Sport divers who already own a small tape camcorder want to film with it on reefs and wrecks. They need an underwater housing: a watertight case held in both hands. It must let them frame the picture while wearing a mask, record sound, and work power, autofocus, zoom, record and still pictures with the case shut. If water gets in, the diver must be warned early. Tape and camcorder battery are changed on a rocking boat, so this must need no tools. One accidental knock must not open the case.

The camcorder is given. It is 54 mm wide, 88 high and 95 long, and weighs 0.55 kg. Its lens barrel is 44 mm across and stands 7 mm forward, 64 mm above the base. The base has a 1/4-20 socket 6 mm deep, with a 5 mm pin hole 14 mm ahead of it. A rear socket takes remote commands and supplies 7.2 V.

The housing lives in salt water, sand and strong sun, and is used with gloves. Divers clamp a lamp arm to each side by a 1/4-20 screw.

| Target or limit | Value |
|---|---|
| Yearly volume | 1,500 |
| Working depth | 75 m (7.5 bar) |
| Proof pressure, no permanent set | 11 bar |
| Mass without camcorder | 5 kg at most |
| Room in the transport case (width × length × height) | 330 × 270 × 260 mm |
| Clear opening, from the water to the lens | 45 mm at least |
| Force on any control | 20 N at most; depth alone must not work it |
| Jerk at one hand, no damage | 150 N |
| Lamps and arms, both sides together | 40 N |
| Works cost without camcorder | €650 at most |

---

**What 75 m does to the box**

The camcorder sets a section of about 124 by 162 mm at the joint, some 17,400 mm². At 0.75 MPa the water pushes on it with 13 kN. Flat walls suffer most. I treat the front shell's side wall just behind the nose, 7.5 mm over a 109 mm span, as a strip fixed at both edges. At proof pressure it sees 1.1 × 109² / (2 × 7.5²) = 116 MPa. Cast A356 in T6 yields near 185.

Two other materials lose:
- Polycarbonate, held to 20 MPa against creep, needs about 15 mm at working pressure. That is too thick to mould soundly.
- Cast stainless yielding at 200 MPa needs 5.7 mm with no margin. That adds over 1.5 kg and breaks the 5 kg limit.

So the shells are aluminium. The front wall runs from 9 mm at the rim to 7.5 mm at the nose. Under the nose's rubber the sides drop to 4.5 mm, where the end wall close by braces them. The rear shell's 5.5 mm sides span only 44 mm from its 9 mm rim to its back: 1.1 × 44² / (2 × 5.5²) = 35 MPa. The 6 mm back, 93 mm wide inside, sees 1.1 × 93² / (2 × 6²) = 132 MPa.

**A joint that water closes**

A ring of screws would seal, but it needs a tool. I use three over-centre buckles, one on top and one on each side. The rims meet metal to metal over a 4 mm ring in a 3.3 mm groove, so the squeeze is fixed at 0.7/4 = 17.5%. Under water the 13 kN holds the shells shut. At the surface the buckles only have to beat the ring, which I estimate at 400 N with a soft 50 Shore grade.

Each claw's pin stops about 7° past centre. The catch is a 1 mm spring strip, sprung back up to 0.27 mm, and the expected pull is 240 N per buckle. There is no adjuster to set wrongly, but the holes that fix this take-up must hold position within 0.1 mm. As each lever lands, a spring tip snaps over a hook on its side and overlaps it by 1.4 mm. Opening takes a push and then a lift, so one knock should not do it.

**Seeing out and seeing the picture**

The front glass is 55 by 6 mm over a 48 mm hole. Its stress is about 1.2 × 0.75 × (24/6)² = 14 MPa, low for toughened glass. It goes in from outside on to a shoulder, so pressure seats it. A rubber protector's lip keeps it there in air.

A masked eye cannot get close to the camcorder's own finder. A bought monitor therefore sits in the rear shell, behind a 40 mm glass in an eyepiece tilted up 22°.

**Camcorder in and out**

The camcorder is screwed to a plastic base that slides into a rail from behind. Two barbs spring 1.9 mm into notches, and pinching two arms frees them. A foam ring, squeezed from 12 to 10 mm by the camcorder's front face, takes out the play. Pressed by the lens rim, it would need a bore of about 38 mm and miss the clear opening by 7. Round the barrel its bore is 48 mm. The face covers about 760 mm² of it, so a soft foam that gives 0.02 MPa at this squeeze pushes with 760 × 0.02 = 15 N.

**Five functions without letting go**

Power and autofocus are used seldom, so a finger may leave the grip for them. Each has its own shaft or plunger through the right wall. Depth pushes the 3 mm plunger in with 7.07 mm² × 0.75 MPa = 5.3 N. Its spring starts at about 10 N and ends near 18, so water cannot press it and a glove can.

Zoom, record and still need the thumb while filming. Rods would have to cross 63 mm from the grip's centre to the wall and add four moving seals. A cable needs glands at both ends and ties the case to its frame. Instead, four flooded keys carry magnets up to switches inside a sealed tube in the right grip. The tube, fed by two AA cells, flashes an infrared code to a window in the case wall. The tube is 22 mm across with 2 mm walls, down to 1.2 mm at the mouth, where the hoop stress is at most 0.75 × 11/1.2 = 7 MPa.

A main board behind the controls passes commands to the remote socket, which also feeds it. Two bare wires on the case floor are to trigger its leak alarm.

**Where the hands go**

A pistol grip under the case needs about 100 mm for a gloved hand. Case and eyepiece are already 196 mm high, so that breaks the 260 mm limit. Two side grips, 122 mm from the centre, leave about 29 mm between grip and side buckle and keep the width at 297 mm.

They stand on a cast keel with a 40 by 13 mm bar. A 150 N pull at one grip bends it at the edge of the case's block with 150 × 101 = 15 N·m. On a section modulus of 976 mm³ that is 16 MPa. One 1/4-20 knob holds the case down, and pegs stop it twisting. Each grip carries a shoe with a 1/4-20 hole for a lamp arm, bolted to a steel plate inside the head.

Two M5 screws run through both halves of each grip into the keel, though this opens the outer face. With only its inner half screwed on, the left grip would see 42 MPa beside the screws and 54 at a hole's edge, where ASA yields near 44. A 150 N pull sideways at mid-hand, 55 mm above the screws, bends the grip with 150 × 55 = 8.3 N·m. Across the holes the left grip's outer half alone has a section modulus of about 600 mm³, so it sees 14 MPa. At a hole's edge I take 2.3 times that, 32 MPa.

**Making 1,500 a year at the price**

Milling the front shell from solid starts with over 7 kg of aluminium, most of it turned to chips. The cost limit therefore favours gravity die casting for both shells and the keel, with milling only at seats and holes. This asks for at least 1.5° of draft inside the front shell and metal left on sealing faces. Conversion coat and paint follow.

Buckle bases, levers and claws are laser-cut 1.5 mm stainless sheet, bent, with pivot holes drilled afterwards in line. Grips, guards, rail, base and board cover are injection moulded with thin, even walls; the outdoor pieces are ASA for the sun. Protectors are moulded EPDM. Glands, shafts and keys are turned, and the power shaft's edges are sloped where they could cut its ring.

Glass, rings, screws, clips, cells, switches, monitor and microphone are bought in standard sizes.

**Putting it together**

1. Fit the front glass, its ring and the microphone, then bond on the nose protector.
2. Screw in the power bearing and the button, add lever and cam, and clip in the sensor window.
3. Fit the rail and the board on its cover, then guards, catches and main ring.
4. Fit the rear glass, protector, pins, monitor and riveted buckles. Screws and steel glands go into aluminium with insulating sealant.
5. Build the keel, close the grips round sender and shoes, then add keys, cells and lid.
6. Buckle the case empty and pressure test it, then load the camcorder, buckle it again and mount it.

**Check against the brief**

- Working depth: to be tested on every case. Ring squeeze is 17 to 24% by size. With all three buckles at their weakest, the rims may stay 0.1 mm open at the bottom and the main ring drops to about 15%. The hole positions must be gauged.
- Proof pressure: to be tested. Local peaks are estimated at 136 MPa against 185.
- Mass: met, about 4.3 kg against 5. Weight in water is not worked out and must be measured.
- Transport case: met, 297 × 242 × 230 mm in 330 × 270 × 260.
- Clear opening: met, 48 mm against 45 through both the port and the foam ring.
- Control force: to be tested. Autofocus is the stiffest: its spring ends near 18 N and the switch adds 0.4 N, which leaves about 1.6 N for the ring's friction. Depth alone cannot work it, since its 10 N preload exceeds the water's 5.3 N.
- Five functions with the case shut: to be tested. Each has its control, but the circuits on both boards, with magnet switches, emitter and receiver, are still to be designed, and the remote socket must feed the main board while the camcorder sleeps.
- Picture and sound: to be tested. The buyer must confirm that the camcorder has sockets for the monitor and microphone.
- Opening without tools: met. Fingers push the catches with about 10 N, lift the levers and pinch the base's arms. Changing isn't shown: the tape and battery doors must be checked clear of the base, whose recessed screw may need a coin.
- One knock: to be tested. A lever cannot lift until its safety catch has been pushed.
- Leak warning: open. The probe is drawn, but a sounder or lamp isn't in the model yet and must be chosen. Then it is to be tested that the diver notices the alarm through the closed case.
- Salt, sand, sun and gloves: to be tested, keys and buckles first.
- 150 N jerk: to be tested. At the left grip I estimate 32 MPa at a hole's edge, where ASA yields near 44.
- Lamps: to be tested.
- Cost: not costed. Castings, bent-sheet buckles and standard rings serve it.
- Volume: the processes suit 1,500 a year.

design.py (build123d, millimetres) builds the pieces and their assembly, and ends with product, the parts list, where each made piece names the folder of its shop programs. Part 1 of 3:

FILE: design.py
"""Underwater camcorder housing for 75 m: two buckled aluminium shells on a keel with two grips."""
from functools import cache
from math import cos, radians, sin, tan

from build123d import *


# Shells. y = 0 is their joint, the lens looks toward -y, and the diver's right is -x.
# A row is y, half width, bottom, top, and how far the top falls to its corners.
RIM = (0, 62, 35, 198, 11.5)
FRONT_ROWS = [RIM, (-55, 59, 42.7, 195, 11), (-110, 53.5, 50.4, 188, 8), (-145, 48.5, 55.3, 183.5, 6.5)]
BAND_ROW = (13, 61.5, 35.5, 197.5, 11.5)
REAR_ROWS = [(20, 55.5, 39, 196, 7), (68, 51, 49, 190, 6)]
FLAT, CREASE_Z, WAIST_Z = 31, 71, 128  # half width of the flat bottom; heights of the chamfer's edge and the widest line
FRONT_WALLS, REAR_WALLS = (9, 8.6, 7.5, 7.5), (9, 5.5, 5.5)
NOSE_Y, NOSE_WALL, BACK_WALL = -131, 6, 6
CAST_DRAFT, DIVE_BAR = 1.5, 7.5
MAIN_CORD, GROOVE_W, GROOVE_DEPTH, GROOVE_INSET = 4, 4.7, 3.3, 4.5
PIN_D, PIN_L, PIN_PRESS, PINS = 4, 12, 0.03, [(-44, 76), (44, 76)]  # locating pins
PORT = (11, 147)
FRONT_GLASS = (55, 6, 60, 4.2, 48)  # diameter, thickness, bore and depth of the ring's seat, clear bore, for a JIS G55 ring
REAR_GLASS = (40, 5, 43.2, 3.5, 33)  # the same for a JIS S40 ring
GLASS_PLAY = 0.3  # the pocket centres the glass in its ring
LEAD_ANGLE, SEAT_LEAD, SHORT_LEAD, SHAFT_LEAD = 30, 1.2, 0.6, 1  # the slopes that squeeze a ring as it goes in, and their lengths
PORT_BOSS_D, PORT_BOSS_Y, LENS_RING = 68, -121, (60, 48, 12)  # the foam ring is squeezed to 10 by the camcorder's front face
EYE_TILT = 22
EYE = Plane((0, 88, 202), x_dir=(1, 0, 0), z_dir=(0, cos(radians(EYE_TILT)), sin(radians(EYE_TILT))))
EYE_END, EYE_TUBE_D, EYE_TUBE_L = -5, 49, 72  # the cast tube under the protector
MONITOR_Y, MONITOR_SCREWS = 52, [(x, z) for x in (-30, 30) for z in (90, 145)]

# Protectors
FACE_Y, FACE_R, RUBBER = -143, 6, 3
NOSE_SEAM = Plane((0, -106, 123), x_dir=(1, 0, 0), z_dir=(0, cos(radians(10)), -sin(radians(10))))
PORT_STEPS = [(36, 0), (33, 4), (30.5, 4), (29.5, 8), (26, 8), (25, 12)]  # radius, depth
OBLONG, MIC, MIC_D, MIC_THREAD = (76, 27, 2), (-24, 81), 19, 12
SKIRT_ROWS = [(18, 58, 37, 200, 7), (70.5, 53.5, 47, 192.5, 5.5)]
SKIRT = [(21, 240), (27, 164), (100, 164), (100, 240)]
HOOD, HOOD_ROOT, EYECUP, EYECUP_L = (55, 19), (57.5, 28.5), (62, 20), 13  # side and corner radius

# Buckles, each about the middle of its seat at the joint: z out of the shell, y to the rear
BUCKLES = [Pos(0, 0, 201), Pos(63, 0, 98) * Rot(0, 90, 0), Pos(-63, 0, 98) * Rot(0, -90, 0)]
PAD_W, PAD_L, PAD_R = 40, 29, 8
GUARD_FLOOR, GUARD_WALL, GUARD_H, GUARD_LOW, GUARD_TAB, GUARD_STEP = 1.5, 2.2, 12.5, 5, (23, 1.5, 2), 6.3
SHEET, BEND_R, BUCKLE_TOP, CLAW_TOP = 1.5, 1.5, 12.7, 12
PIVOT, CLAW_PIN, HOOK_PIN = (-2.5, 7), (6.5, 6.3), (-13, 6.5)  # closed, the claw's pin is 7 degrees past centre
EYE_R, RIVET_D, CLAW_PIN_D, HOOK_PIN_D, RIVET_PLAY, CLAW_PLAY, SCREW_PLAY = 3, 2.5, 4, 3, 0.1, 0.3, 0.2
LEVER_W, EARS_W, CLAW_W, CLAW_NOSE_W, CLAW_NOSE = 30, 26.4, 19.6, 13.6, (-22, 7.5)
LEVER_END, LEVER_NOTCH, CLAW_SIDES = 25, (20.8, 14.5), (-19, 9.7)
BASE_END, BASE_WAIST, BASE_PAD, EAR_END = 28.3, 20, (11, 19), 3.5  # the lever lands on the pad
CATCH_T, CATCH_R, CATCH_W, CATCH_END, CATCH_WRAP, CATCH_TAIL = 1, 4, 16, -23.5, 123, 1.1
TAKE_UP = 0.27  # with the rims shut and all play taken up, the hook pin springs catch and buckle back this far
BUCKLE_ZONE, SCREW_CREST = 0.1, 2.93  # position tolerance of the holes that set the take-up; mean outside of an M3-6g thread
CATCH_SCREWS, BASE_SCREWS, COLLAR_D = [(-4.5, -20), (4.5, -20)], [(-5, 16), (5, 16)], 6
LOCK_T, LOCK_R, LOCK_ROOT, LOCK_NECK, LOCK_TOP, LOCK_TIP = 0.5, 2, -7, 6, 10.5, (6.4, 8)  # the safety catch, under the lever's end
LOCK_GAP, LOCK_BITE, LOCK_ROOM, LOCK_PUSH = 0.3, 1.4, 22.5, 5.5  # its play, its overlap with the lever's hook, the front of its slot, degrees to free it
FINGER_Y, FINGER_R, SCALLOP = 33, 9, (31, 6)  # room for a fingertip behind the lever
LEVER_OPEN, CLAW_LIFT, UNHOOKING = 105, 90, [(20, 11.5), (45, 30)]  # lever and claw as the hook pin leaves the catch

# Controls on the right wall, each about the middle of its seat, z outward
SEAT_X, SEAT_D, WALL_PAD_X, WALL_PAD = -59, 21, -45.5, (-90, 124.5, 58)  # the thick wall: its front end, middle and height
POWER, FOCUS, WINDOW = (Pos(SEAT_X, y, z) * Rot(0, -90, 0) for y, z in [(-68, 134), (-58, 108), (-42, 141)])
GLAND_D, GLAND_FLATS, GLAND_COLLAR, GLAND_THREAD, GLAND_L = 19, 17, 1.5, 10, 15  # M10 x 1
GLAND_SPIGOT, GLAND_RELIEF = (11, 1.3), (8.6, 3.3)
WINDOW_HEAD, WINDOW_D, WINDOW_L, WINDOW_BORE = (16, 3), 9, 24.5, 9.2  # it ends 1 from the receiver
WINDOW_RING_SEAT, WINDOW_GROOVE = (12, 3.5), (8, 14.3, 15.35)  # for a JIS P9 ring and a DIN 6799 clip of 8
WALL_RING_SEAT = (16, 1.45)  # for a JASO 1011 ring
BEARING_H, SHAFT_D, SHAFT_ENDS, SHAFT_SHOULDERS, SHAFT_FLAT = 5, 6, (-20.5, 11), (-17.8, 5.7), 2.2
SHAFT_RING_GROOVE = (9.1, 1, 3.5)  # in the bearing, for a JIS P6 ring: diameter, from, to
POWER_ANGLE, POWER_LEVER_L, CAM_R, CAM_TRACK, CAM_RISE, CAM_FACE = 50, 16, 11.5, 9, 2, -22.5
LEVER_OUTLINE = [(-10, -11.5), (POWER_LEVER_L + 4, -4), (POWER_LEVER_L + 4, 4), (-10, 11.5)], [9, 4, 4, 9]
STOP_L, STOP_DEPTH, NOTCH_DEPTH, LEAF_PRELOAD = 20, 7, 1, 0.6
LEAF_T, LEAF_W, LEAF_R, LEAF_Z, LEAF_ANGLE, LEAF_SCREWS = 0.6, 6, 2.4, -26, 40, (-26, -33)
BUTTON_H, BUTTON_STEP, BUTTON_FLOOR, BUTTON_TRAVEL, STEM_D, CAP_D, CAP_H = 14, 10.5, 3, 2, 3, 12, 10.5
CAP_THREAD, CAP_HOLE, SHAFT_HOLE, BUTTON_SPRING = 6, (3, 8.2, 2.5, 7), (2.5, 6.5, 2.05, 5), (7, 0.8)
SPRING_BORE, STEM_RING_SEAT = 7.5, (6.1, 3)  # for a JIS P3 ring
SWITCH_H, SWITCH_BODY, SWITCH_TRAVEL = 6.5, 3.5, 2.5  # it makes after 0.6, and cam and button press it in by 1.6

# Main board and its cover, about the power shaft like the controls
BOARD_T, BOARD_Z, BOARD_X, BOARD_Y = 1.6, -31, (-34, 18), (3, 52)
BOARD_SCREWS, REMOTE_PLUG, LEAK_PLUG = [(13, 12), (-13, 8), (-29, 47), (13, 47)], (-11, 48.5), (-30.5, 28)
COVER_Z, COVER_T, COVER_OUTLINE = -34.6, 2, [(-50, -48), (-36, -48), (22, -8), (35, 40), (35, 55), (0, 61), (-38, 61), (-50, -20)]
COVER_LUGS, CLEAT_Y, MIC_CLEAT = [(-35, -117, 91), (-42, -14, 162)], 59, -30  # where its screws enter the case, and where it grips the remote and microphone leads

# Rail and camera base
RAIL_Y, RAIL_W, RAIL_Z, RAIL_WALL, RAIL_SLOT = (-117, -6), 60, 68, 2.5, 3.5
RAIL_SCREWS = [(0, RAIL_Y[0], 76), (-25, RAIL_Y[1] - 2.5, 60), (25, RAIL_Y[1] - 2.5, 60)]
LIPS, LIP_SIZE, BARB_Y, BARB, ARM_PINCH = (-100, -66), (3.5, 12), -20, 2.1, 4.1
BASE_Y, WING_END, DECK_W, DECK_Z, DECK_T, ARM_W, ARM_END, ARM_GAP = (-110, -20), -56, 39, 82, 2.3, 3, 3, 4.6
BASE_PLAY, BASE_LEAD, ARM_H = 0.2, 2, 11
CAMERA_SCREW, CAMERA_PIN = (5, -62), (5, 14)  # ISO 1222: 1/4-20 UNC, and a pin of 5 that stands 14 ahead
TRIPOD_D, PAD_T, CAMCORDER_W, CAMCORDER_BACK = 6.35, 1, 54, -16

# Keel
KEEL_Y, KEEL_W, KEEL_T, KEEL_LOW, KEEL_HIGH, KEEL_RAMP = -4, 40, 13, 20.5, 36.5, (40, 76)
SKID_X, SKID_Z, SKID_D, SKID_FRONT, SKID_CORNER, SKID_APEX, SKID_R = 49, 11, 15, -83.5, 44, 58, (14, 100)
FOOT_D, FOOT_L = 22, 42
HEEL_H, HEEL_W, HEEL_ANGLE, HEEL_SCREWS = 7, 12, 15, (-13, -4.5, 4.5, 13)  # the curved foot
TRIPOD, TRIPOD_SEAT = Pos(0, -14.5, 34) * Rot(180, 0, 0), (44, 29)  # 1/4-20 UNC
BLOCK, KEEL_PAD, PEG_D, PEG_X, PEG_H = (42, 27), (46, 31), 5, 15, 4  # the keel's pad carries the whole block and the knob's head
KNOB, CAMERA_KNOB = ((30, 6), (4.6, 19.5), 9), ((20, 5), (4, 3.3), 4.7)  # head, neck and length of thread
COIN_SLOT = 2

# Blind holes: size and depth, then a tapped one's drill and length of thread
M3_HOLE, BUCKLE_HOLE, M5_HOLE, TRIPOD_HOLE = (3, 8, 2.5, 6.5), (3, 9, 2.5, 7.5), (5, 19.5, 4.2, 17), (TRIPOD_D, 13.5, 5.1, 10.5)
PIN_HOLE, PEG_HOLE = (PIN_D, 8), (PEG_D + 0.4, PEG_H + 0.5)

# Grips, each about its own middle plane. A row is z, front, rear and half width.
GRIP_X = 122
GRIP_WALL = 3  # each grip is two hollow halves
NECK_ROWS = [(22, -26, 13.5, 10.5), (24.5, -31, 18.5, 13.5), (30, -34, 22.5, 15), (37, -32.5, 24, 15.2), (44, -28, 22.5, 15), (51, -23.5, 17, 14.8),
             (58, -20.5, 13, 15), (66, -19, 13.5, 15.2), (75, -18.5, 15, 15.5), (84, -18.5, 17, 15.5), (92, -19, 19, 16), (100, -21.5, 21, 17),
             (108, -18.5, 22, 16), (116, -18.5, 22.5, 16), (124, -23.5, 22.5, 17.5), (132, -29, 22.5, 18.5), (140, -28, 22.5, 18),
             (148, -27.5, 22.5, 18), (156, -28, 21, 18), (164, -29, 17.5, 18), (172, -30, 10, 17)]
CAP_ROWS = [(165.5, -55, 23, 25), (168.5, -58, 24.5, 26.5), (176, -56.5, 15.5, 25), (183, -53, 4, 21.5)]
SOCKET_FLOOR, KEEL_SCREWS, KEEL_WASHER = 3.5, (KEEL_Y - 15, KEEL_Y + 15), (10, 5.3, 1)  # M5, at 0.8 Nm
SOCKET_RIBS, RIB_T, RIB_L = (-11, 5), 1.5, 64  # they tie the right grip's socket to the sole and the neck
SPINES, SPINE_T = (-12.5, 4.5), 2.4  # the same ribs in the left grip, which has no sender to clear
DRAIN_D, DRAIN_PITCH, VENT_Y = 5, 12.5, -42  # the grips flood and drain freely, the right one by notches ahead of and behind its sender
CRADLE_GAP = 6  # water runs down between the two halves' cradles for the sender
GRIP_SCREWS, LEFT_SCREWS, CRADLES = [(-20, 157), (-20, 134)], [(0, 92), (-3, 53)], (62, 100)
SHOE_Y, SHOE_L, SHOE_W, SHOE_PLATE, SHOE_STEM, SHOE_PITCH, SHOE_CORNER, SHOE_SINK = -25.5, 46, 26, 7, (14, 8), 16, 2, 11.5
NUT_PLATE = (42, 12, 5)

# Infrared sender in the right grip
TUBE_D, TUBE_BORE, TUBE_Z, TUBE_MOUTH, LID_THREAD = 22, 18, (22, 168), (19.6, 6.5), (19, 11.5)  # M19 x 1
LID_HEAD, LID_GROOVE, LID_SHOULDER, LID_L, PLUG_T = (24, 5), (16.4, 1, 3.6), 4.5, 9.8, 2.5
STRIP_Y, STRIP_T, STRIP_W, STRIP_Z = 5.8, 0.8, 12, (35, 167.5)  # the board stays in the tube, cemented along both edges
CELL_Z, CELL_L, CELL_Y, PLUS_REACH = 42, 50.3, -1.7, 1  # two R6 (AA) cells, which slide in from below
CONTACT_DISC, RETURN_PIN = (16, 1.6, 1), (1.8, 8)  # the lid's disc: diameter, thickness, depth of its seat; the sprung pin that touches it
EMITTER_Z, EMITTER_HOLE = 163.5, (9, -8, 158.5)

# Thumb keys: two pairs under the right grip's head, above the hand. Each is about the sender's axis, z outward
KEYS_Z, KEY_ANGLE, KEY_NAMES = (157, 138), 22, ("zoom in", "zoom out", "record", "still")
KEYS = [Pos(0, KEEL_Y, z) * Rot(0, 0, -side * KEY_ANGLE) * Rot(-90, 0, 0) for z in KEYS_Z for side in (1, -1)]
KEY_D, KEY_HEAD, KEY_STEM, KEY_TRAVEL, KEY_PLAY, KEY_SPRING, MAGNET_SEAT = 8.5, (24.5, 28.5), 5, 2, 0.2, (7.5, 0.6), (3.1, 2.5)
SLEEVE_D, SLEEVE_ENDS, SLEEVE_FLOOR, KEY_GROOVE = 11.5, (17, 26.5), 18.5, (4, 0.75)  # for a DIN 6799 clip of 4

UP, DOWN = (Align.CENTER, Align.CENTER, Align.MIN), (Align.CENTER, Align.CENTER, Align.MAX)
TO_FRONT, TO_REAR, TO_RIGHT, TO_LEFT = Rot(90, 0, 0), Rot(-90, 0, 0), Rot(0, -90, 0), Rot(0, 90, 0)  # turn z that way
KEEL_END = GRIP_X - SOCKET_FLOOR
BASE_Z, LEAD_SLOPE = RAIL_Z + RAIL_WALL, tan(radians(LEAD_ANGLE))
KEY_TIP, DISC_TOP = TUBE_D / 2 + KEY_TRAVEL, TUBE_Z[0] + LID_L + CONTACT_DISC[1] - CONTACT_DISC[2]
CAP_TOP, SHOE_H = CAP_ROWS[-1][0], SHOE_STEM[1] + SHOE_PLATE
SWITCH_TOP, PLUG_Z = BOARD_Z + BOARD_T + SWITCH_H, BOARD_Z + BOARD_T + 1.5
LEVER_TIP, LEVER_TAIL = map(Vector, LEVER_OUTLINE[0][2:])
STOP = (LEVER_TIP * 0.8 + LEVER_TAIL * 0.2 + (LEVER_TIP - LEVER_TAIL).normalized().rotate(Axis.Z, 90) * (PIN_D / 2)).rotate(Axis.Z, POWER_ANGLE / 2)
STOP_PINS = [POWER * Pos(STOP.X, side * STOP.Y) for side in (-1, 1)]  # they take the hand's force off the power lever's flanks


def across(y):
    """The plane square to the lens at y, with x and z as its axes; it faces the front."""
    return Plane.XZ.offset(-y)


def turned(profile):
    """A solid of revolution about z from (radius, z) corners."""
    with BuildPart() as part:
        with BuildSketch(Plane.XZ):
            Polygon(*profile, align=None)
        revolve(axis=Axis.Z)
    return part.part


def prism(plane, corners, half):
    """A polygon extruded to both sides of a plane."""
    with BuildPart() as part:
        with BuildSketch(plane):
            Polygon(*corners, align=None)
        extrude(amount=half, both=True)
    return part.part


# ---- Shells

def shell_outline(row, inset=0):
    y, w, z0, z1, fall = row
    side = [(FLAT, z0), (w - 5, CREASE_Z), (w + 1, WAIST_Z), (w - 0.8 * fall, z1 - fall)]
    radii = [12, 12, 150, 25]
    with BuildSketch() as outline:
        with BuildLine():
            FilletPolyline(*side, (0, z1 + fall / 6), *[(-x, z) for x, z in side[::-1]], radius=radii + [80] + radii[::-1], close=True)
        make_face()
        if inset:
            offset(amount=-inset)
    return across(y) * outline.face()


def hull(rows, insets=None, ruled=False):
    return Solid.make_loft([shell_outline(row, inset).outer_wire() for row, inset in zip(rows, insets or [0] * len(rows))], ruled)


def underside(a, b, y):
    """The flat bottom between two rows, as a plane at y that faces down."""
    slope = (b[2] - a[2]) / (b[0] - a[0])
    return Plane((0, y, a[2] + slope * (y - a[0])), x_dir=(1, 0, 0), z_dir=(0, slope, -1))


def pad(width, length, way):
    """A raised seat that runs from the joint toward the front (-1) or the rear (1)."""
    end = width / 2 - length * tan(radians(CAST_DRAFT))
    with BuildPart() as part:
        with BuildSketch() as plan:
            Polygon((width / 2, 0), (end, way * length), (-end, way * length), (-width / 2, 0), align=None)
            fillet(plan.vertices().group_by(Axis.Y)[0 if way < 0 else -1], PAD_R if way < 0 else 2)
        extrude(amount=14, dir=(0, 0, -1))
    return part.part


def rib(y, at, toward, width, length):
    """A boss inside a shell: round about "at", rooted in the wall and drafted along its length."""
    with BuildPart() as part:
        with BuildSketch(across(y)):
            SlotCenterPoint((Vector(at) + Vector(toward)) / 2, at, width)
        extrude(amount=length, taper=-CAST_DRAFT)
    return part.part


@cache
def nose(y=NOSE_Y):
    """The front case where the protector covers it."""
    return hull(FRONT_ROWS, [RUBBER] * 4).split(across(y), Keep.BOTTOM)


@cache
def front_room():
    floor = NOSE_Y + NOSE_WALL
    ribs = [(0, (x, z), (1.4 * x, z - 10), 10) for x, z in PINS]
    ribs += [(y, (x, z), (1.6 * x, z - 16), 9) for x, y, z in RAIL_SCREWS]
    ribs += [(y, (x, z), (x - 18, z), 9) for x, y, z in COVER_LUGS]
    ribs += [(-3, (0, 46), (0, 30), 14), (NOSE_Y + MIC_THREAD, MIC, (MIC[0] - 10, MIC[1] - 16), 18)]
    with BuildPart() as room:
        add(rounded_end(hull(FRONT_ROWS, FRONT_WALLS).split(across(floor), Keep.BOTTOM), 2, 0))
        for y, at, toward, width in ribs:
            add(rib(y, at, toward, width, y - floor + 1), mode=Mode.SUBTRACT)
        with BuildSketch(across(-32)):  # the wall is thickened behind the controls
            with Locations((WALL_PAD_X - 10, WALL_PAD[1])):
                RectangleRounded(20, WALL_PAD[2], 3)
        extrude(amount=-32 - floor + 1, taper=-CAST_DRAFT, mode=Mode.SUBTRACT)
        with BuildSketch(across(PORT_BOSS_Y)):
            with Locations(PORT):
                Circle(PORT_BOSS_D / 2)
        extrude(amount=5, taper=-15, mode=Mode.SUBTRACT)
    return room.part


@cache
def front_casting():
    with BuildPart() as part:
        add(hull(FRONT_ROWS))
        split(bisect_by=NOSE_SEAM, keep=Keep.TOP)
        add(nose())
        with Locations(*BUCKLES):
            add(pad(PAD_W, PAD_L, -1))
        with Locations(Pos(0, 0, TRIPOD.position.Z) * Rot(0, 180, 0)):
            add(pad(*TRIPOD_SEAT, -1))
        with BuildSketch(across(WALL_PAD[0])):  # raised flat under the controls
            with Locations((SEAT_X + 9.2, WALL_PAD[1])):
                RectangleRounded(20, WALL_PAD[2] + 4, 3)
        extrude(amount=WALL_PAD[0], taper=-1)
        add(front_room(), mode=Mode.SUBTRACT)
    return part.part


def blind(d, depth, core=None, thread=0):
    """A blind hole down from z = 0, with the drill's point; a tapped one is d wide for the length of its thread."""
    r = (core or d) / 2
    top = [(d / 2, 0), (d / 2, -thread), (r, -thread)] if core else [(r, 0)]
    return turned([(0, 0), *top, (r, -depth), (0, -depth - 0.6 * r)])


def lead_in(d, length, top=0):
    """The flared mouth of a ring's seat, as (radius, z) corners from outside."""
    return [(d / 2 + length * LEAD_SLOPE, top), (d / 2, top - length)]


def window_seat(glass, depth):
    d, thick, seat, step, clear = glass
    return turned([(0, 0), *lead_in(seat, SEAT_LEAD), (seat / 2, -step), ((d + GLASS_PLAY) / 2, -step), ((d + GLASS_PLAY) / 2, -thick), (clear / 2, -thick), (clear / 2, -depth), (0, -depth)])


def gland_seat(ring=WALL_RING_SEAT, bore=GLAND_THREAD, lead=0):
    d, depth = ring
    return turned([(0, 0), *(lead_in(d, lead) if lead else [(d / 2, 0)]), (d / 2, -depth), (bore / 2, -depth), (bore / 2, -GLAND_L - 1), (0, -GLAND_L - 1)])


def on_nose(x, z):
    return Pos(x, NOSE_Y, z) * TO_FRONT

def make_front_case():
    with BuildPart() as part:
        add(front_casting())
        groove = [shell_outline(RIM, GROOVE_INSET + side * GROOVE_W / 2) for side in (-1, 1)]
        extrude(groove[0] - groove[1], GROOVE_DEPTH, dir=(0, -1, 0), mode=Mode.SUBTRACT)
        with Locations(on_nose(*PORT)):
            add(window_seat(FRONT_GLASS, 12), mode=Mode.SUBTRACT)
        with Locations(POWER, FOCUS, WINDOW):
            Cylinder(SEAT_D / 2, 6, align=UP, mode=Mode.SUBTRACT)
        with Locations(POWER, FOCUS, on_nose(*MIC)):
            add(gland_seat(), mode=Mode.SUBTRACT)
        with Locations(WINDOW):
            add(gland_seat(WINDOW_RING_SEAT, WINDOW_BORE, SEAT_LEAD), mode=Mode.SUBTRACT)
        with Locations(*[p * Pos(0, 0, 3) for p in STOP_PINS]):
            add(blind(PIN_D - PIN_PRESS, STOP_DEPTH + 3), mode=Mode.SUBTRACT)
        with Locations(*FRONT_TAPS):
            add(blind(*M3_HOLE), mode=Mode.SUBTRACT)
        with Locations(*[Pos(x, 0, z) * TO_REAR for x, z in PINS]):
            add(blind(PIN_D + 0.1, PIN_HOLE[1]), mode=Mode.SUBTRACT)
        with Locations(TRIPOD):
            add(blind(*TRIPOD_HOLE), mode=Mode.SUBTRACT)
            with Locations((-PEG_X, 0), (PEG_X, 0)):
                add(blind(*PEG_HOLE), mode=Mode.SUBTRACT)
    return part.part


FRONT_TAPS = [b * Pos(p) for b in BUCKLES for p in CATCH_SCREWS] + [Pos(p) * TO_REAR for p in RAIL_SCREWS + COVER_LUGS]
REAR_TAPS, MONITOR_TAPS = [b * Pos(p) for b in BUCKLES for p in BASE_SCREWS], [Pos(x, MONITOR_Y, z) * TO_FRONT for x, z in MONITOR_SCREWS]


def rounded_end(solid, radius, end):
    return solid.fillet(radius, solid.faces().sort_by(Axis.Y)[end].edges())


@cache
def rear_outside():
    with BuildPart() as part:
        add(rounded_end(hull([RIM, BAND_ROW, *REAR_ROWS], ruled=True), 10, -1))
        with BuildSketch(EYE.offset(EYE_END)):
            Circle(EYE_TUBE_D / 2)
        extrude(amount=-EYE_TUBE_L, taper=-1.2)
        with Locations(*BUCKLES):
            add(pad(PAD_W, PAD_L + 1, 1))
    return part.part


@cache
def rear_room():
    step, (back, *size) = REAR_ROWS
    rows = [RIM, (step[0] - 2, step[1], step[2] + 2, step[3] - 3, 10), (back - BACK_WALL, *size)]
    with BuildPart() as room:
        add(rounded_end(hull(rows, REAR_WALLS, ruled=True), 4.5, -1))
        for x, z in PINS:
            add(rib(0, (x, z), (1.4 * x, z - 10), 10, -back), mode=Mode.SUBTRACT)
        with BuildSketch(across(MONITOR_Y)):
            with Locations(*MONITOR_SCREWS):
                Circle(4.5)
        extrude(amount=MONITOR_Y - back, taper=-4, mode=Mode.SUBTRACT)
    return room.part


def eye_bore():
    top = REAR_GLASS[4] / 2 - 1
    return EYE.offset(EYE_END) * turned([(0, 3), (top + 0.1, 3), (top - 2, -EYE_TUBE_L), (0, -EYE_TUBE_L)])


@cache
def rear_casting():
    with BuildPart() as part:
        add(rear_outside())
        add([rear_room(), eye_bore()], mode=Mode.SUBTRACT)
        with BuildPart(BUCKLES[0] * Pos(0, FINGER_Y, 0.3), mode=Mode.SUBTRACT) as scoop:
            Cone(FINGER_R - 0.5, FINGER_R + 0.7, 20, align=UP)
            fillet(scoop.edges().filter_by(GeomType.CIRCLE).sort_by(Axis.Z)[0], FINGER_R - 1.5)
    return part.part


def make_rear_case():
    with BuildPart() as part:
        add(rear_casting())
        with Locations(BUCKLES[0]):  # the top seat is cut into the root of the eyepiece
            Box(PAD_W, 2 * (PAD_L + 1.5), 15, align=UP, mode=Mode.SUBTRACT)
        with Locations(EYE.offset(EYE_END)):
            add(window_seat(REAR_GLASS, 9), mode=Mode.SUBTRACT)
        with Locations(*REAR_TAPS):
            add(blind(*BUCKLE_HOLE), mode=Mode.SUBTRACT)
        with Locations(*MONITOR_TAPS):
            add(blind(*M3_HOLE), mode=Mode.SUBTRACT)
        with Locations(*[Pos(x, 0, z) * TO_FRONT for x, z in PINS]):
            add(blind(PIN_D - PIN_PRESS, PIN_HOLE[1] - 1), mode=Mode.SUBTRACT)
    return part.part


def make_front_protector():
    with BuildPart() as part:
        add(rounded_end(hull(FRONT_ROWS).split(across(FACE_Y), Keep.BOTTOM), FACE_R, 0))
        split(bisect_by=NOSE_SEAM, keep=Keep.BOTTOM)
        add(nose(), mode=Mode.SUBTRACT)
        with Locations(Pos(PORT[0], FACE_Y, PORT[1]) * TO_REAR):
            add(turned([(0, -1), (PORT_STEPS[0][0] + 1, -1), *PORT_STEPS[1:], (0, NOSE_Y - FACE_Y)]), mode=Mode.SUBTRACT)
        with BuildSketch(across(FACE_Y)):
            with Locations((0, MIC[1])):
                SlotOverall(*OBLONG[:2])
        extrude(amount=-OBLONG[2], taper=20, mode=Mode.SUBTRACT)
        with Locations(on_nose(*MIC)):
            Cylinder(MIC_D / 2 + 0.3, 15, align=UP, mode=Mode.SUBTRACT)
    return part.part


def make_rear_protector():
    with BuildPart() as part:
        add(rounded_end(hull(SKIRT_ROWS), 11, -1))
        for depth, (side, radius) in ((0, HOOD), (EYE_TUBE_L, HOOD_ROOT)):  # its flats run out to a point at the round root
            with BuildSketch(EYE.offset(-EYECUP_L / 2 - depth)):
                RectangleRounded(side, side, radius)
        loft()
        add(prism(Plane.YZ, SKIRT, 70), mode=Mode.INTERSECT)
        with BuildPart() as cup:
            with BuildSketch(EYE):
                RectangleRounded(EYECUP[0], EYECUP[0], EYECUP[1])
            extrude(amount=-EYECUP_L)
            fillet([e for f in cup.faces().filter_by(EYE) for e in f.edges()], 2.5)
        with Locations(BUCKLES[0]):
            Box(PAD_W + 1, 2 * (PAD_L + 1.5), 40, mode=Mode.SUBTRACT)
            with Locations((0, FINGER_Y)):
                Cylinder(FINGER_R + 0.5, 20, align=UP, mode=Mode.SUBTRACT)
        add(rear_outside(), mode=Mode.SUBTRACT)
        with BuildSketch(EYE.offset(EYE_END)):
            Circle(REAR_GLASS[4] / 2 + 1)
        extrude(amount=6, taper=-35, mode=Mode.SUBTRACT)
    return part.part


def make_bottom_guard():
    with BuildPart() as part:
        with BuildSketch() as plan:
            Polygon((-30, 1), (30, 1), (29, 102), (20, 114), (-20, 114), (-29, 102), align=None)
            Rectangle(TRIPOD_SEAT[0] + 2, 2 * TRIPOD_SEAT[1] + 3, mode=Mode.SUBTRACT)
            fillet(plan.vertices(), 2)
        extrude(amount=5)
    return part.part


def flat(length, width, thick, holes=()):
    with BuildPart() as part:
        with BuildSketch():
            SlotOverall(length, width) if length > width else Circle(width / 2)
            for x, d in holes:
                with Locations((x, 0)):
                    Circle(d / 2, mode=Mode.SUBTRACT)
        extrude(amount=thick)
    return part.part


def make_rear_foot():
    return flat(52, 11, RUBBER)


def make_lens_ring():
    """Presses the camcorder's front face, round the lens barrel, with about 15 N, and so holds the camera base back against its barbs and up under the rail's lips."""
    d, bore, thick = LENS_RING
    return flat(d, d, thick, [(0, bore)])


# ---- Buckles

def channel(width, top, bottom, y0, y1):
    """Sheet bent to a U along y, with its back at z = top and its legs reaching to z = bottom."""
    way = 1 if top > bottom else -1
    with BuildPart() as part:
        with BuildSketch(across(y0)):
            for inset, mode in ((0, Mode.ADD), (SHEET, Mode.SUBTRACT)):
                with Locations((0, top - way * 20)):
                    RectangleRounded(width - 2 * inset, 40 - 2 * inset, BEND_R + SHEET - inset, mode=mode)
            with Locations((0, (top + bottom) / 2)):
                Rectangle(width, abs(top - bottom), mode=Mode.INTERSECT)
        extrude(amount=y0 - y1)
    return part.part


def strip(points, thick, radius, width):
    """Sheet bent along a middle line of (y, z) corners."""
    with BuildPart() as part:
        with BuildSketch(Plane.YZ):
            with BuildLine():
                FilletPolyline(*points, radius=radius + thick / 2)
            trace(line_width=thick)
        extrude(amount=width / 2, both=True)
    return part.part


def side_view(corners, radii):
    with BuildSketch() as view:
        with BuildLine():
            FilletPolyline(*corners, radius=radii, close=True)
        make_face()
    return view.sketch


def cross_hole(at, d):
    return Solid.make_cylinder(d / 2, 60, Plane((-30, *at), z_dir=(1, 0, 0)))


def eye(at, d, play, side):
    """A hole that bears on its pin as the closed buckle pulls it: its play lies toward the rear (1) or the front (-1)."""
    return (at[0] + side * play / 2, at[1]), d + play


BUCKLE_FRONT, BASE_TOP, LOCK_Y = PIVOT[0] - EYE_R, GUARD_FLOOR + SHEET, LEVER_END + LOCK_T
SLOT_END, SLOT_LOW, SLOT_HIGH = LOCK_Y + LOCK_GAP, LOCK_TIP[0] - LOCK_GAP, LOCK_TIP[1] + LOCK_GAP
LEVER_SIDE = [(BUCKLE_FRONT, BUCKLE_TOP), (BUCKLE_FRONT, PIVOT[1] - EYE_R), (EAR_END, BASE_TOP), (LOCK_ROOM, BASE_TOP), (LOCK_ROOM, SLOT_HIGH), (SLOT_END, SLOT_HIGH),
              (SLOT_END, SLOT_LOW), (LOCK_Y - LOCK_BITE, SLOT_LOW), (LOCK_Y - LOCK_BITE, SLOT_LOW - 0.5), (LOCK_Y + 0.4, 2),  # the hook, and its ramp of 27 degrees
              (BASE_END, 2), (BASE_END, 9.6), (LEVER_END, 9.6), (LEVER_END, BUCKLE_TOP)]
CLAW_SIDE = [(CLAW_SIDES[0], CLAW_TOP), (CLAW_SIDES[0], HOOK_PIN[1]), (HOOK_PIN[0] - EYE_R, BASE_TOP + 0.1), (CLAW_SIDES[1], BASE_TOP + 0.1), (CLAW_SIDES[1], CLAW_TOP)]
EAR_SIDE = [(BUCKLE_FRONT, 0), (BUCKLE_FRONT, PIVOT[1] + EYE_R), (PIVOT[0] + EYE_R + 0.5, PIVOT[1] + EYE_R), (EAR_END, 5), (EAR_END, 0)]
BEAK_SIDE = [(LOCK_ROOM, 0), (LOCK_ROOM, SLOT_LOW), (SLOT_END, SLOT_LOW), (SLOT_END, SLOT_HIGH), (LOCK_ROOM, SLOT_HIGH), (LOCK_ROOM, 10), (BASE_END, 10), (BASE_END, 0)]
LEVER_RADII, CLAW_RADII, EAR_RADII, BEAK_RADII = [0, 2.5, 5, *[0] * 7, 1, 1, 0, 0], [0, 1.5, 2.5, EYE_R, 0], [0, EYE_R, EYE_R, 1, 0], [*[0] * 6, 1, 0]
BASE_EYES = [eye(PIVOT, RIVET_D, RIVET_PLAY, 1)]
LEVER_EYES = [eye(PIVOT, RIVET_D, RIVET_PLAY, -1), eye(CLAW_PIN, CLAW_PIN_D, RIVET_PLAY, 1)]
CLAW_EYES = [eye(CLAW_PIN, CLAW_PIN_D, CLAW_PLAY, -1), eye(HOOK_PIN, HOOK_PIN_D, RIVET_PLAY, 1)]
CLAW_LINE = [Vector(CLAW_SIDES[0] + 1, CLAW_TOP - SHEET / 2), Vector(CLAW_NOSE[0], CLAW_TOP - SHEET / 2), Vector(CLAW_NOSE)]
CATCH_REACH = (CATCH_R + CATCH_T / 2) * tan(radians(CATCH_WRAP / 2))
CATCH_CORNER = Vector(HOOK_PIN[0] + HOOK_PIN_D / 2 - CATCH_R + CATCH_REACH, GUARD_FLOOR + CATCH_T / 2)
CATCH_LINE = [Vector(CATCH_END, CATCH_CORNER.Y), CATCH_CORNER, CATCH_CORNER + Vector(CATCH_REACH + CATCH_TAIL, 0).rotate(Axis.Z, CATCH_WRAP)]
SCREW_SHIFT = (3 + SCREW_PLAY - SCREW_CREST) / 2  # catch and base bear on their screws' threads
CATCH_HOLES, BASE_HOLES = [Pos(x, y + SCREW_SHIFT, GUARD_FLOOR + CATCH_T) for x, y in CATCH_SCREWS], [(x, y - SCREW_SHIFT) for x, y in BASE_SCREWS]
LOCK_LINE = [Vector(BASE_SCREWS[0][1], BASE_TOP + LOCK_T / 2), Vector(LOCK_Y - LOCK_T / 2, BASE_TOP + LOCK_T / 2), Vector(LOCK_Y - LOCK_T / 2, LOCK_TOP)]


def make_buckle_base():
    """Ears carry the lever's pivot; behind them, beaks hold down the tip of the safety catch."""
    with BuildPart() as part:
        add(channel(EARS_W, GUARD_FLOOR, PIVOT[1] + EYE_R, BUCKLE_FRONT, BASE_END))
        extrude(Plane.YZ * (side_view(EAR_SIDE, EAR_RADII) + side_view(BEAK_SIDE, BEAK_RADII)), EARS_W, both=True, mode=Mode.INTERSECT)
        with BuildSketch(Plane.XY.offset(GUARD_FLOOR)):
            add(base_plan())
        extrude(amount=SHEET)
        with Locations((0, SCALLOP[0], BASE_TOP)):
            Hole(SCALLOP[1])
        add([cross_hole(*hole) for hole in BASE_EYES], mode=Mode.SUBTRACT)
    return part.part


def base_plan():
    with BuildSketch() as plan:
        with Locations((0, (BUCKLE_FRONT + BASE_END) / 2)):
            Rectangle(BASE_WAIST, BASE_END - BUCKLE_FRONT)
        with Locations((0, sum(BASE_PAD) / 2)):
            RectangleRounded(LEVER_W + 1, BASE_PAD[1] - BASE_PAD[0], 2)
        with Locations(*BASE_HOLES):
            Circle((3 + SCREW_PLAY) / 2, mode=Mode.SUBTRACT)
        with Locations((0, SCALLOP[0])):
            Circle(SCALLOP[1], mode=Mode.SUBTRACT)
    return plan.sketch


def lever_notch():
    with BuildSketch() as notch:
        RectangleRounded(LEVER_NOTCH[0], 2 * LEVER_NOTCH[1], 1)
    return notch.sketch


def make_buckle_lever():
    with BuildPart() as part:
        add(channel(LEVER_W, BUCKLE_TOP, GUARD_FLOOR, BUCKLE_FRONT, BASE_END))
        extrude(Plane.YZ * side_view(LEVER_SIDE, LEVER_RADII), LEVER_W, both=True, mode=Mode.INTERSECT)
        extrude(lever_notch(), 20, mode=Mode.SUBTRACT)
        add([cross_hole(*hole) for hole in LEVER_EYES], mode=Mode.SUBTRACT)
    return part.part


def make_buckle_claw():
    with BuildPart() as part:
        add(channel(CLAW_W, CLAW_TOP, BASE_TOP, *CLAW_SIDES))
        extrude(Plane.YZ * side_view(CLAW_SIDE, CLAW_RADII), CLAW_W, both=True, mode=Mode.INTERSECT)
        add(strip(CLAW_LINE, SHEET, BEND_R, CLAW_NOSE_W))
        add([cross_hole(*hole) for hole in CLAW_EYES], mode=Mode.SUBTRACT)
    return part.part


def make_catch():  # a hook of spring strip, as it sits under load
    with BuildPart() as part:
        add(strip(CATCH_LINE, CATCH_T, CATCH_R, CATCH_W))
        with Locations(*CATCH_HOLES):
            Hole((3 + SCREW_PLAY) / 2)
    return part.part


def lock_foot():
    with BuildSketch() as foot:
        with Locations((-LOCK_ROOT, BASE_SCREWS[0][1])):
            Rectangle(LOCK_NECK - 2 * LOCK_ROOT, 7)
    return foot.sketch


def lock_arm():
    shoulder, tip, (low, high) = EARS_W / 2 - SHEET - 0.7 - LOCK_ROOT, LEVER_W / 2 + 0.6 - LOCK_ROOT, LOCK_TIP
    return side_view([(0, low), (tip, low), (tip, high), (shoulder, high), (shoulder, LOCK_TOP), (0, LOCK_TOP)], [0, 0.5, 0.5, 0.5, 1, 0])


def make_safety_catch():
    """About its neck. The arm lies across under the lever's end, its tip in the lever's hook; a fingertip pushes it forward with about 10 N, then lifts."""
    with BuildPart() as part:
        add(strip(LOCK_LINE, LOCK_T, LOCK_R, LOCK_NECK))
        extrude(Pos(0, 0, BASE_TOP) * lock_foot(), LOCK_T)
        extrude(across(LOCK_Y) * lock_arm(), LOCK_T, dir=(0, -1, 0))
        with Locations(*[(x - LOCK_ROOT, y) for x, y in BASE_SCREWS]):
            Hole(1.6)
    return part.part


def make_front_guard():
    length = PAD_L + GUARD_TAB[1]
    with BuildPart() as part:
        with BuildSketch():
            RectangleRounded(PAD_W, 2 * length, PAD_R + 1)
        extrude(amount=GUARD_H, taper=1)
        with BuildSketch(Plane.XY.offset(GUARD_FLOOR)):
            RectangleRounded(PAD_W - 2 * GUARD_WALL, 2 * (length - GUARD_WALL), PAD_R + 1 - GUARD_WALL)
        extrude(amount=GUARD_H, taper=-1, mode=Mode.SUBTRACT)
        view = [(-0.3, 0), (-0.8, GUARD_H), (-13, GUARD_H), (-24, GUARD_LOW), (-40, GUARD_LOW), (-40, 0)]
        extrude(Plane.YZ * side_view(view, [0, 0.5, 5, 4, 0, 0]), PAD_W, both=True, mode=Mode.INTERSECT)
        with Locations((0, 0, GUARD_FLOOR - 0.3)):  # the buckle's base passes over this step
            Box(LEVER_W, 2 * GUARD_STEP, 1, align=UP, mode=Mode.SUBTRACT)
        with BuildSketch():
            with Locations((0, GUARD_TAB[1] / 2 - length)):
                Rectangle(*GUARD_TAB[:2])
        extrude(amount=-GUARD_TAB[2], taper=1)
        with Locations(*CATCH_SCREWS):
            Hole(COLLAR_D / 2 + 0.15)
    return part.part


def make_rear_guard():
    with BuildPart() as part:
        with BuildSketch():
            Rectangle(PAD_W, 80)
        extrude(amount=GUARD_H, taper=1)
        with BuildSketch(Plane.XY.offset(GUARD_FLOOR)):
            Rectangle(PAD_W - 2 * GUARD_WALL, 90)
        extrude(amount=GUARD_H, taper=-1, mode=Mode.SUBTRACT)
        view = [(0.3, 0), (PAD_L + 0.8, 0), (PAD_L + 0.5, GUARD_H), (0.8, GUARD_H)]
        extrude(Plane.YZ * side_view(view, [0, 0, 5, 0.5]), PAD_W, both=True, mode=Mode.INTERSECT)
        with Locations(*BASE_SCREWS):
            Hole(COLLAR_D / 2 + 0.15)
        with Locations((0, SCALLOP[0])):
            Hole(SCALLOP[1])
    return part.part


# ---- Keel

def keel_line(end):
    half = [(KEEL_RAMP[0], KEEL_LOW), (KEEL_RAMP[1], KEEL_HIGH), (end, KEEL_HIGH)]
    with BuildLine() as line:
        FilletPolyline(*[(x, KEEL_Y, z) for x, z in [(-x, z) for x, z in half[::-1]] + half], radius=18)
    return line.wire()


def post_section(top):
    """Across the web that hangs the skid from the bar."""
    r, lean = SKID_D / 2 + 1, (top - SKID_Z) * tan(radians(2))
    with BuildSketch() as section:
        with BuildLine():
            Polyline((r, SKID_Z), (r + lean, top), (-r - lean, top), (-r, SKID_Z))
            ThreePointArc((-r, SKID_Z), (0, SKID_Z - r), (r, SKID_Z))
        make_face()
    return Plane.XZ * section.sketch

@cache
def keel_casting(end=KEEL_END):
    with BuildPart() as post:
        extrude(post_section(40), 40, both=True)
        y0, y1 = KEEL_Y - KEEL_W / 2 - 2, KEEL_Y + KEEL_W / 2 + 2
        add(prism(Plane.YZ, [(y0 + 0.5, 0), (y1 - 0.5, 0), (y1, SKID_Z), (y1 - 1.2, 40), (y0 + 1.2, 40), (y0, SKID_Z)], 20), mode=Mode.INTERSECT)
        split(bisect_by=Plane((KEEL_RAMP[0] - SKID_X, 0, KEEL_LOW + 1), z_dir=(KEEL_LOW - KEEL_HIGH, 0, KEEL_RAMP[1] - KEEL_RAMP[0])), keep=Keep.BOTTOM)
    with BuildPart() as part:
        with BuildLine() as skid:
            half = [(SKID_X, SKID_FRONT, SKID_Z), (SKID_X, SKID_CORNER, SKID_Z)]
            FilletPolyline(*half, (0, SKID_APEX, SKID_Z), *[(-x, y, z) for x, y, z in half[::-1]], radius=[*SKID_R, SKID_R[0]])
        with BuildSketch(across(SKID_FRONT)):
            with Locations((SKID_X, SKID_Z)):
                Circle(SKID_D / 2)
        sweep(path=skid.wire())
        fillet([e for f in part.faces().filter_by(Plane.XZ) for e in f.edges()], 6)
        add(prism(Plane.YZ, [(26, 0), (33, HEEL_H), (70, HEEL_H), (70, 0)], 70), mode=Mode.SUBTRACT)  # flat for the curved foot
        with BuildSketch(Plane.YZ.offset(-end)):
            with Locations((KEEL_Y, KEEL_HIGH)):
                SlotOverall(KEEL_W, KEEL_T)
        sweep(path=keel_line(end))
        with BuildSketch(Plane.XY.offset(KEEL_LOW)):
            with Locations((0, TRIPOD.position.Y)):
                RectangleRounded(*KEEL_PAD, 5)
        extrude(amount=KEEL_T / 2, both=True, taper=2)
        add([Pos(SKID_X, 0, 0) * post.part, (Pos(SKID_X, 0, 0) * post.part).mirror(Plane.YZ)])
    return part.part


HEEL_CENTRE = Vector(0, SKID_APEX - SKID_R[1] * Vector(SKID_X, SKID_APEX - SKID_CORNER).length / SKID_X)
HEEL_HOLES = [HEEL_CENTRE + Vector(0, SKID_R[1]).rotate(Axis.Z, a) for a in HEEL_SCREWS]
KEEL_TOP, KEEL_UNDER = KEEL_LOW + KEEL_T / 2, KEEL_LOW - KEEL_T / 2
KEEL_TAPS = [Pos(side * KEEL_END, y, KEEL_HIGH) * Rot(0, side * 90, 0) for side in (1, -1) for y in KEEL_SCREWS]
HEEL_TAPS = [Pos(p.X, p.Y, HEEL_H) * Rot(180, 0, 0) for p in HEEL_HOLES]


def make_keel():
    with BuildPart() as part:
        add(keel_casting())
        with Locations((-GRIP_X, KEEL_Y)):  # room for the sender
            Hole(TUBE_D / 2 + 0.3)
        with Locations((0, TRIPOD.position.Y, KEEL_TOP)):
            Hole(3.3)
            with Locations((-PEG_X, 0), (PEG_X, 0)):
                add(blind(*PEG_HOLE), mode=Mode.SUBTRACT)
        with Locations(*KEEL_TAPS):
            add(blind(*M5_HOLE), mode=Mode.SUBTRACT)
        with Locations(*HEEL_TAPS):
            add(blind(*M3_HOLE), mode=Mode.SUBTRACT)
    return part.part


def make_foot_cap():
    with BuildPart() as part:
        Cylinder(FOOT_D / 2, FOOT_L, align=UP)
        fillet(part.edges().sort_by(Axis.Z)[-1], 9.5)
        fillet(part.edges().sort_by(Axis.Z)[0], 1.5)
        with BuildPart(mode=Mode.SUBTRACT) as bore:
            Cylinder(SKID_D / 2 - 0.5, FOOT_L - 3.5, align=UP)
            fillet(bore.edges().sort_by(Axis.Z)[-1], 6)
    return part.part


def make_curved_foot():
    with BuildPart() as part:
        with BuildSketch(Plane.XY.offset(HEEL_H)):
            with BuildLine(mode=Mode.PRIVATE) as arc:
                CenterArc(HEEL_CENTRE, SKID_R[1], 90 - HEEL_ANGLE, 2 * HEEL_ANGLE)
            SlotArc(arc.edge(), HEEL_W)
        extrude(amount=HEEL_H, dir=(0, 0, -1))
        fillet(part.edges().group_by(Axis.Z)[0], 1.5)
        with Locations(*[Pos(p) * Rot(180, 0, 0) for p in HEEL_HOLES]):
            CounterBoreHole(1.6, 3.1, HEEL_H - 3)
    return part.part


def make_block():
    high = TRIPOD.position.Z - KEEL_TOP
    with BuildPart() as part:
        with BuildSketch():
            RectangleRounded(*BLOCK, 4)
        extrude(amount=high, taper=1)
        with BuildSketch(Plane.XY.offset(2.5)):
            RectangleRounded(BLOCK[0] - 5, BLOCK[1] - 5, 1.5)
            Circle(6.8, mode=Mode.SUBTRACT)
            Rectangle(2.5, BLOCK[1], mode=Mode.SUBTRACT)
            Rectangle(BLOCK[0], 2.5, mode=Mode.SUBTRACT)
        extrude(amount=high, taper=-1, mode=Mode.SUBTRACT)
        with Locations((-PEG_X, 0), (PEG_X, 0)):
            Cylinder(PEG_D / 2, PEG_H, align=DOWN)
            Cone(PEG_D / 2 + 0.1, PEG_D / 2 - 0.05, high + PEG_H, align=UP)
        with Locations((0, 0, high)):
            CounterBoreHole(3.3, 3.9, 2.8)  # grips the ring that keeps the knob captive
            CounterSinkHole(3.3, 3.9 + SHORT_LEAD * LEAD_SLOPE, counter_sink_angle=2 * LEAD_ANGLE)
    return part.part


def thumb_screw(head, neck, thread):
    """1/4-20 UNC, up from the head's bearing face. head and neck are diameter and length."""
    r, end = TRIPOD_D / 2, neck[1] + thread
    with BuildPart() as part:
        add(turned([(0, -head[1]), (head[0] / 2 - 0.5, -head[1]), (head[0] / 2, 0.5 - head[1]), (head[0] / 2, -0.5), (head[0] / 2 - 0.5, 0), (neck[0] / 2, 0),
                    (neck[0] / 2, neck[1]), (r, neck[1]), (r, end - 0.8), (r - 0.8, end), (0, end)]))
        with Locations((0, 0, -head[1])):
            Box(head[0], COIN_SLOT, COIN_SLOT, align=UP, mode=Mode.SUBTRACT)
    return part.part


def make_tripod_knob():
    return thumb_screw(*KNOB)


def make_camera_screw():
    return thumb_screw(*CAMERA_KNOB)


# ---- Grips

def grip_section(row, inset=0, lean=0, pitch=0):
    """Half an outline on the +x side. A room's outline starts 1 behind the middle plane."""
    z, front, rear, w = row
    front, rear, w, past = front + inset, rear - inset, w - inset + bool(inset), -bool(inset)
    shape = [(0, 0), (0.72, 0.015), (1.08, 0.2), (1.1, 0.85), (1.2, 0.985), (0, 1)]
    points = [(past + a * w, front + b * (rear - front)) for a, b in shape]
    points = [(x, y, z - x * tan(radians(lean)) - y * tan(radians(pitch))) for x, y in points]
    return Wire([Edge.make_bezier(*points), Edge.make_line(points[-1], points[0])])


@cache
def grip_body(inset=0):
    """Half a grip, solid; with an inset, the room inside it."""
    sole, heel, *rows = NECK_ROWS
    low, widest, upper, top = CAP_ROWS
    neck = [grip_section((sole[0] + inset, *sole[1:]), inset / 3, -1.5), grip_section((heel[0] + inset * 0.7, *heel[1:]), inset * 0.8, -1)]
    cap = [grip_section((low[0] + inset, *low[1:]), inset, -2, 4), grip_section((widest[0] + inset * 0.7, *widest[1:]), inset * 1.3, -1, 3.5),
           grip_section(upper, inset * 1.3, 0, 1.5), grip_section((top[0] - inset, *top[1:]), inset * 0.7, 0.6)]
    with BuildPart() as part:
        add([Solid.make_loft(neck + [grip_section(row, inset) for row in rows]), Solid.make_loft(cap)])
    return part.part


def peg(y, z, x0, width, length=None, taper=1, angle=0):
    """A round or oblong body along x that widens from x0 outward."""
    with BuildPart() as part:
        with BuildSketch(Plane.YZ.offset(x0)):
            with Locations((y, z)):
                SlotOverall(length, width, angle) if length else Circle(width / 2)
        extrude(amount=30, taper=-taper)
    return part.part


def rod(d, start, way, length):
    return Solid.make_cylinder(d / 2, length, Plane(start, z_dir=way))


def socket_ribs(places, thick, x0):
    return [peg(y, KEEL_HIGH + RIB_L / 4, x0, thick, RIB_L, 0.6, 90) for y in places]


def grip_features(side, right):
    """A half's bosses, its pockets from outside, and what is cut from the middle plane. The screws of both grips go in from -x."""
    inner, bosses, pockets, cuts = (side > 0) == right, [], [], []
    for y, z in GRIP_SCREWS + LEFT_SCREWS * (not right):
        bosses += [peg(y, z, -1.5, 6.2 if side > 0 else 9)]
        pockets += [peg(y, z, GRIP_WALL, 6, taper=0.6)] * (side < 0)
        cuts += [Solid.make_cone(1.23, 1.11, 11, Plane((-1, y, z), z_dir=(1, 0, 0))) if side > 0 else rod(3.2, (-1, y, z), (1, 0, 0), GRIP_WALL + 1)]
    if inner:
        bosses += [peg(KEEL_Y, KEEL_HIGH, -1.5, KEEL_T + 4.5, KEEL_W + 4.5)]
        bosses += socket_ribs(SOCKET_RIBS, RIB_T, -1.5) if right else socket_ribs(SPINES, SPINE_T, -1.5)
        pockets += [peg(KEEL_Y, KEEL_HIGH, SOCKET_FLOOR, KEEL_T + 0.3, KEEL_W + 0.3, 0.6)]
        cuts += [rod(5.4, (-1, y, KEEL_HIGH), (1, 0, 0), SOCKET_FLOOR + 1) for y in KEEL_SCREWS]
    else:
        for y in KEEL_SCREWS:
            bosses += [peg(y, KEEL_HIGH, -1.5, KEEL_WASHER[0] + 3.6)]
            pockets += [peg(y, KEEL_HIGH, 2 * SOCKET_FLOOR, KEEL_WASHER[0] + 0.4, taper=0.6)]
            cuts += [rod(5.4, (-1, y, KEEL_HIGH), (1, 0, 0), 2 * SOCKET_FLOOR + 1)]
    cuts += [rod(5.5, (0, SHOE_Y + y, CAP_TOP - GRIP_WALL - 1), (0, 0, 1), GRIP_WALL + 2) for y in (-SHOE_PITCH, SHOE_PITCH)]
    cuts += [rod(DRAIN_D, (0, VENT_Y, CAP_ROWS[0][0] - 1), (0, 0, 1), GRIP_WALL + 6)]
    if right:
        d, y, z = EMITTER_HOLE
        bosses += [prism(Plane.XZ, [(CRADLE_GAP / 2, z - 0.8), (20, z - 1.1), (20, z + 1.1), (CRADLE_GAP / 2, z + 0.8)], 40) for z in CRADLES]
        cuts += [rod(TUBE_D + 0.2, (0, KEEL_Y, TUBE_Z[0] - 1), (0, 0, 1), TUBE_Z[1] - TUBE_Z[0] + 4)]
        cuts += [rod(d, (9, y, z), (1, 0, 0), 11)] * inner  # the emitter looks out here, toward the sensor window
    cuts += [rod(DRAIN_D, (0, KEEL_Y + y, NECK_ROWS[0][0] - 1), (0, 0, 1), GRIP_WALL + 2) for y in ((-DRAIN_PITCH, DRAIN_PITCH) if right else (0,))]
    return bosses, pockets, cuts


def grip_half(side, right):
    bosses, pockets, cuts = grip_features(side, right)
    with BuildPart() as room:
        add(grip_body(GRIP_WALL))
        add(bosses, mode=Mode.SUBTRACT)
    with BuildPart() as part:
        add(grip_body())
        add(room.part, mode=Mode.SUBTRACT)
        add(pockets + cuts, mode=Mode.SUBTRACT)
    return part.part if side > 0 else part.part.mirror(Plane.YZ)


def make_left_grip_outer():
    return grip_half(1, False)


def make_left_grip_inner():
    return grip_half(-1, False)


def keyed_half(side):
    with BuildPart() as part:
        add(grip_half(side, True))
        with Locations(*[key * Pos(0, 0, KEY_HEAD[1]) for key in KEYS[side < 0::2]]):
            add(blind(SLEEVE_D + 0.1, KEY_HEAD[1] - SLEEVE_ENDS[0] + 2), mode=Mode.SUBTRACT)
    return part.part


def make_right_grip_inner():
    return keyed_half(1)


def make_right_grip_outer():
    return keyed_half(-1)


def make_shoe():
    with BuildPart() as part:
        with BuildSketch(Plane.XY.offset(SHOE_STEM[1])) as plan:
            Rectangle(SHOE_W, SHOE_L)
            chamfer(plan.vertices(), SHOE_CORNER)
        extrude(amount=SHOE_PLATE)
        Box(SHOE_STEM[0], SHOE_L, SHOE_STEM[1], align=UP)
        with Locations((0, 0, SHOE_H)):
            with Locations((0, -SHOE_PITCH), (0, SHOE_PITCH)):
                CounterSinkHole(2.75, SHOE_SINK / 2, counter_sink_angle=90)
            CounterSinkHole(TRIPOD_D / 2, SHOE_SINK / 2, counter_sink_angle=90)  # 1/4-20 UNC for a lamp arm
    return part.part


def make_nut_plate():
    return flat(*NUT_PLATE, [(-SHOE_PITCH, 5), (SHOE_PITCH, 5)])


# ---- Sender

def make_sender_tube():
    (mouth, deep), (thread, end), length = TUBE_MOUTH, LID_THREAD, TUBE_Z[1] - TUBE_Z[0]
    return turned([(mouth / 2 + 0.4, 0), (TUBE_D / 2, 0), (TUBE_D / 2, length), (TUBE_BORE / 2, length), (TUBE_BORE / 2, end), (thread / 2, end),
                   (thread / 2, deep), (mouth / 2, deep), (mouth / 2, 0.8)])


def make_sender_plug():
    """Closes the tube's top; its flat keeps the board facing the keys."""
    with BuildPart() as part:
        Cylinder(TUBE_D / 2, PLUG_T, align=UP)
        with BuildSketch() as spigot:
            Circle(TUBE_BORE / 2 - 0.05)
            with Locations((0, STRIP_Y + 4.9)):
                Rectangle(TUBE_D, 10, mode=Mode.SUBTRACT)
        extrude(amount=-3)
        extrude(offset(spigot.sketch, -1.8, mode=Mode.PRIVATE), -3, mode=Mode.SUBTRACT)
    return part.part
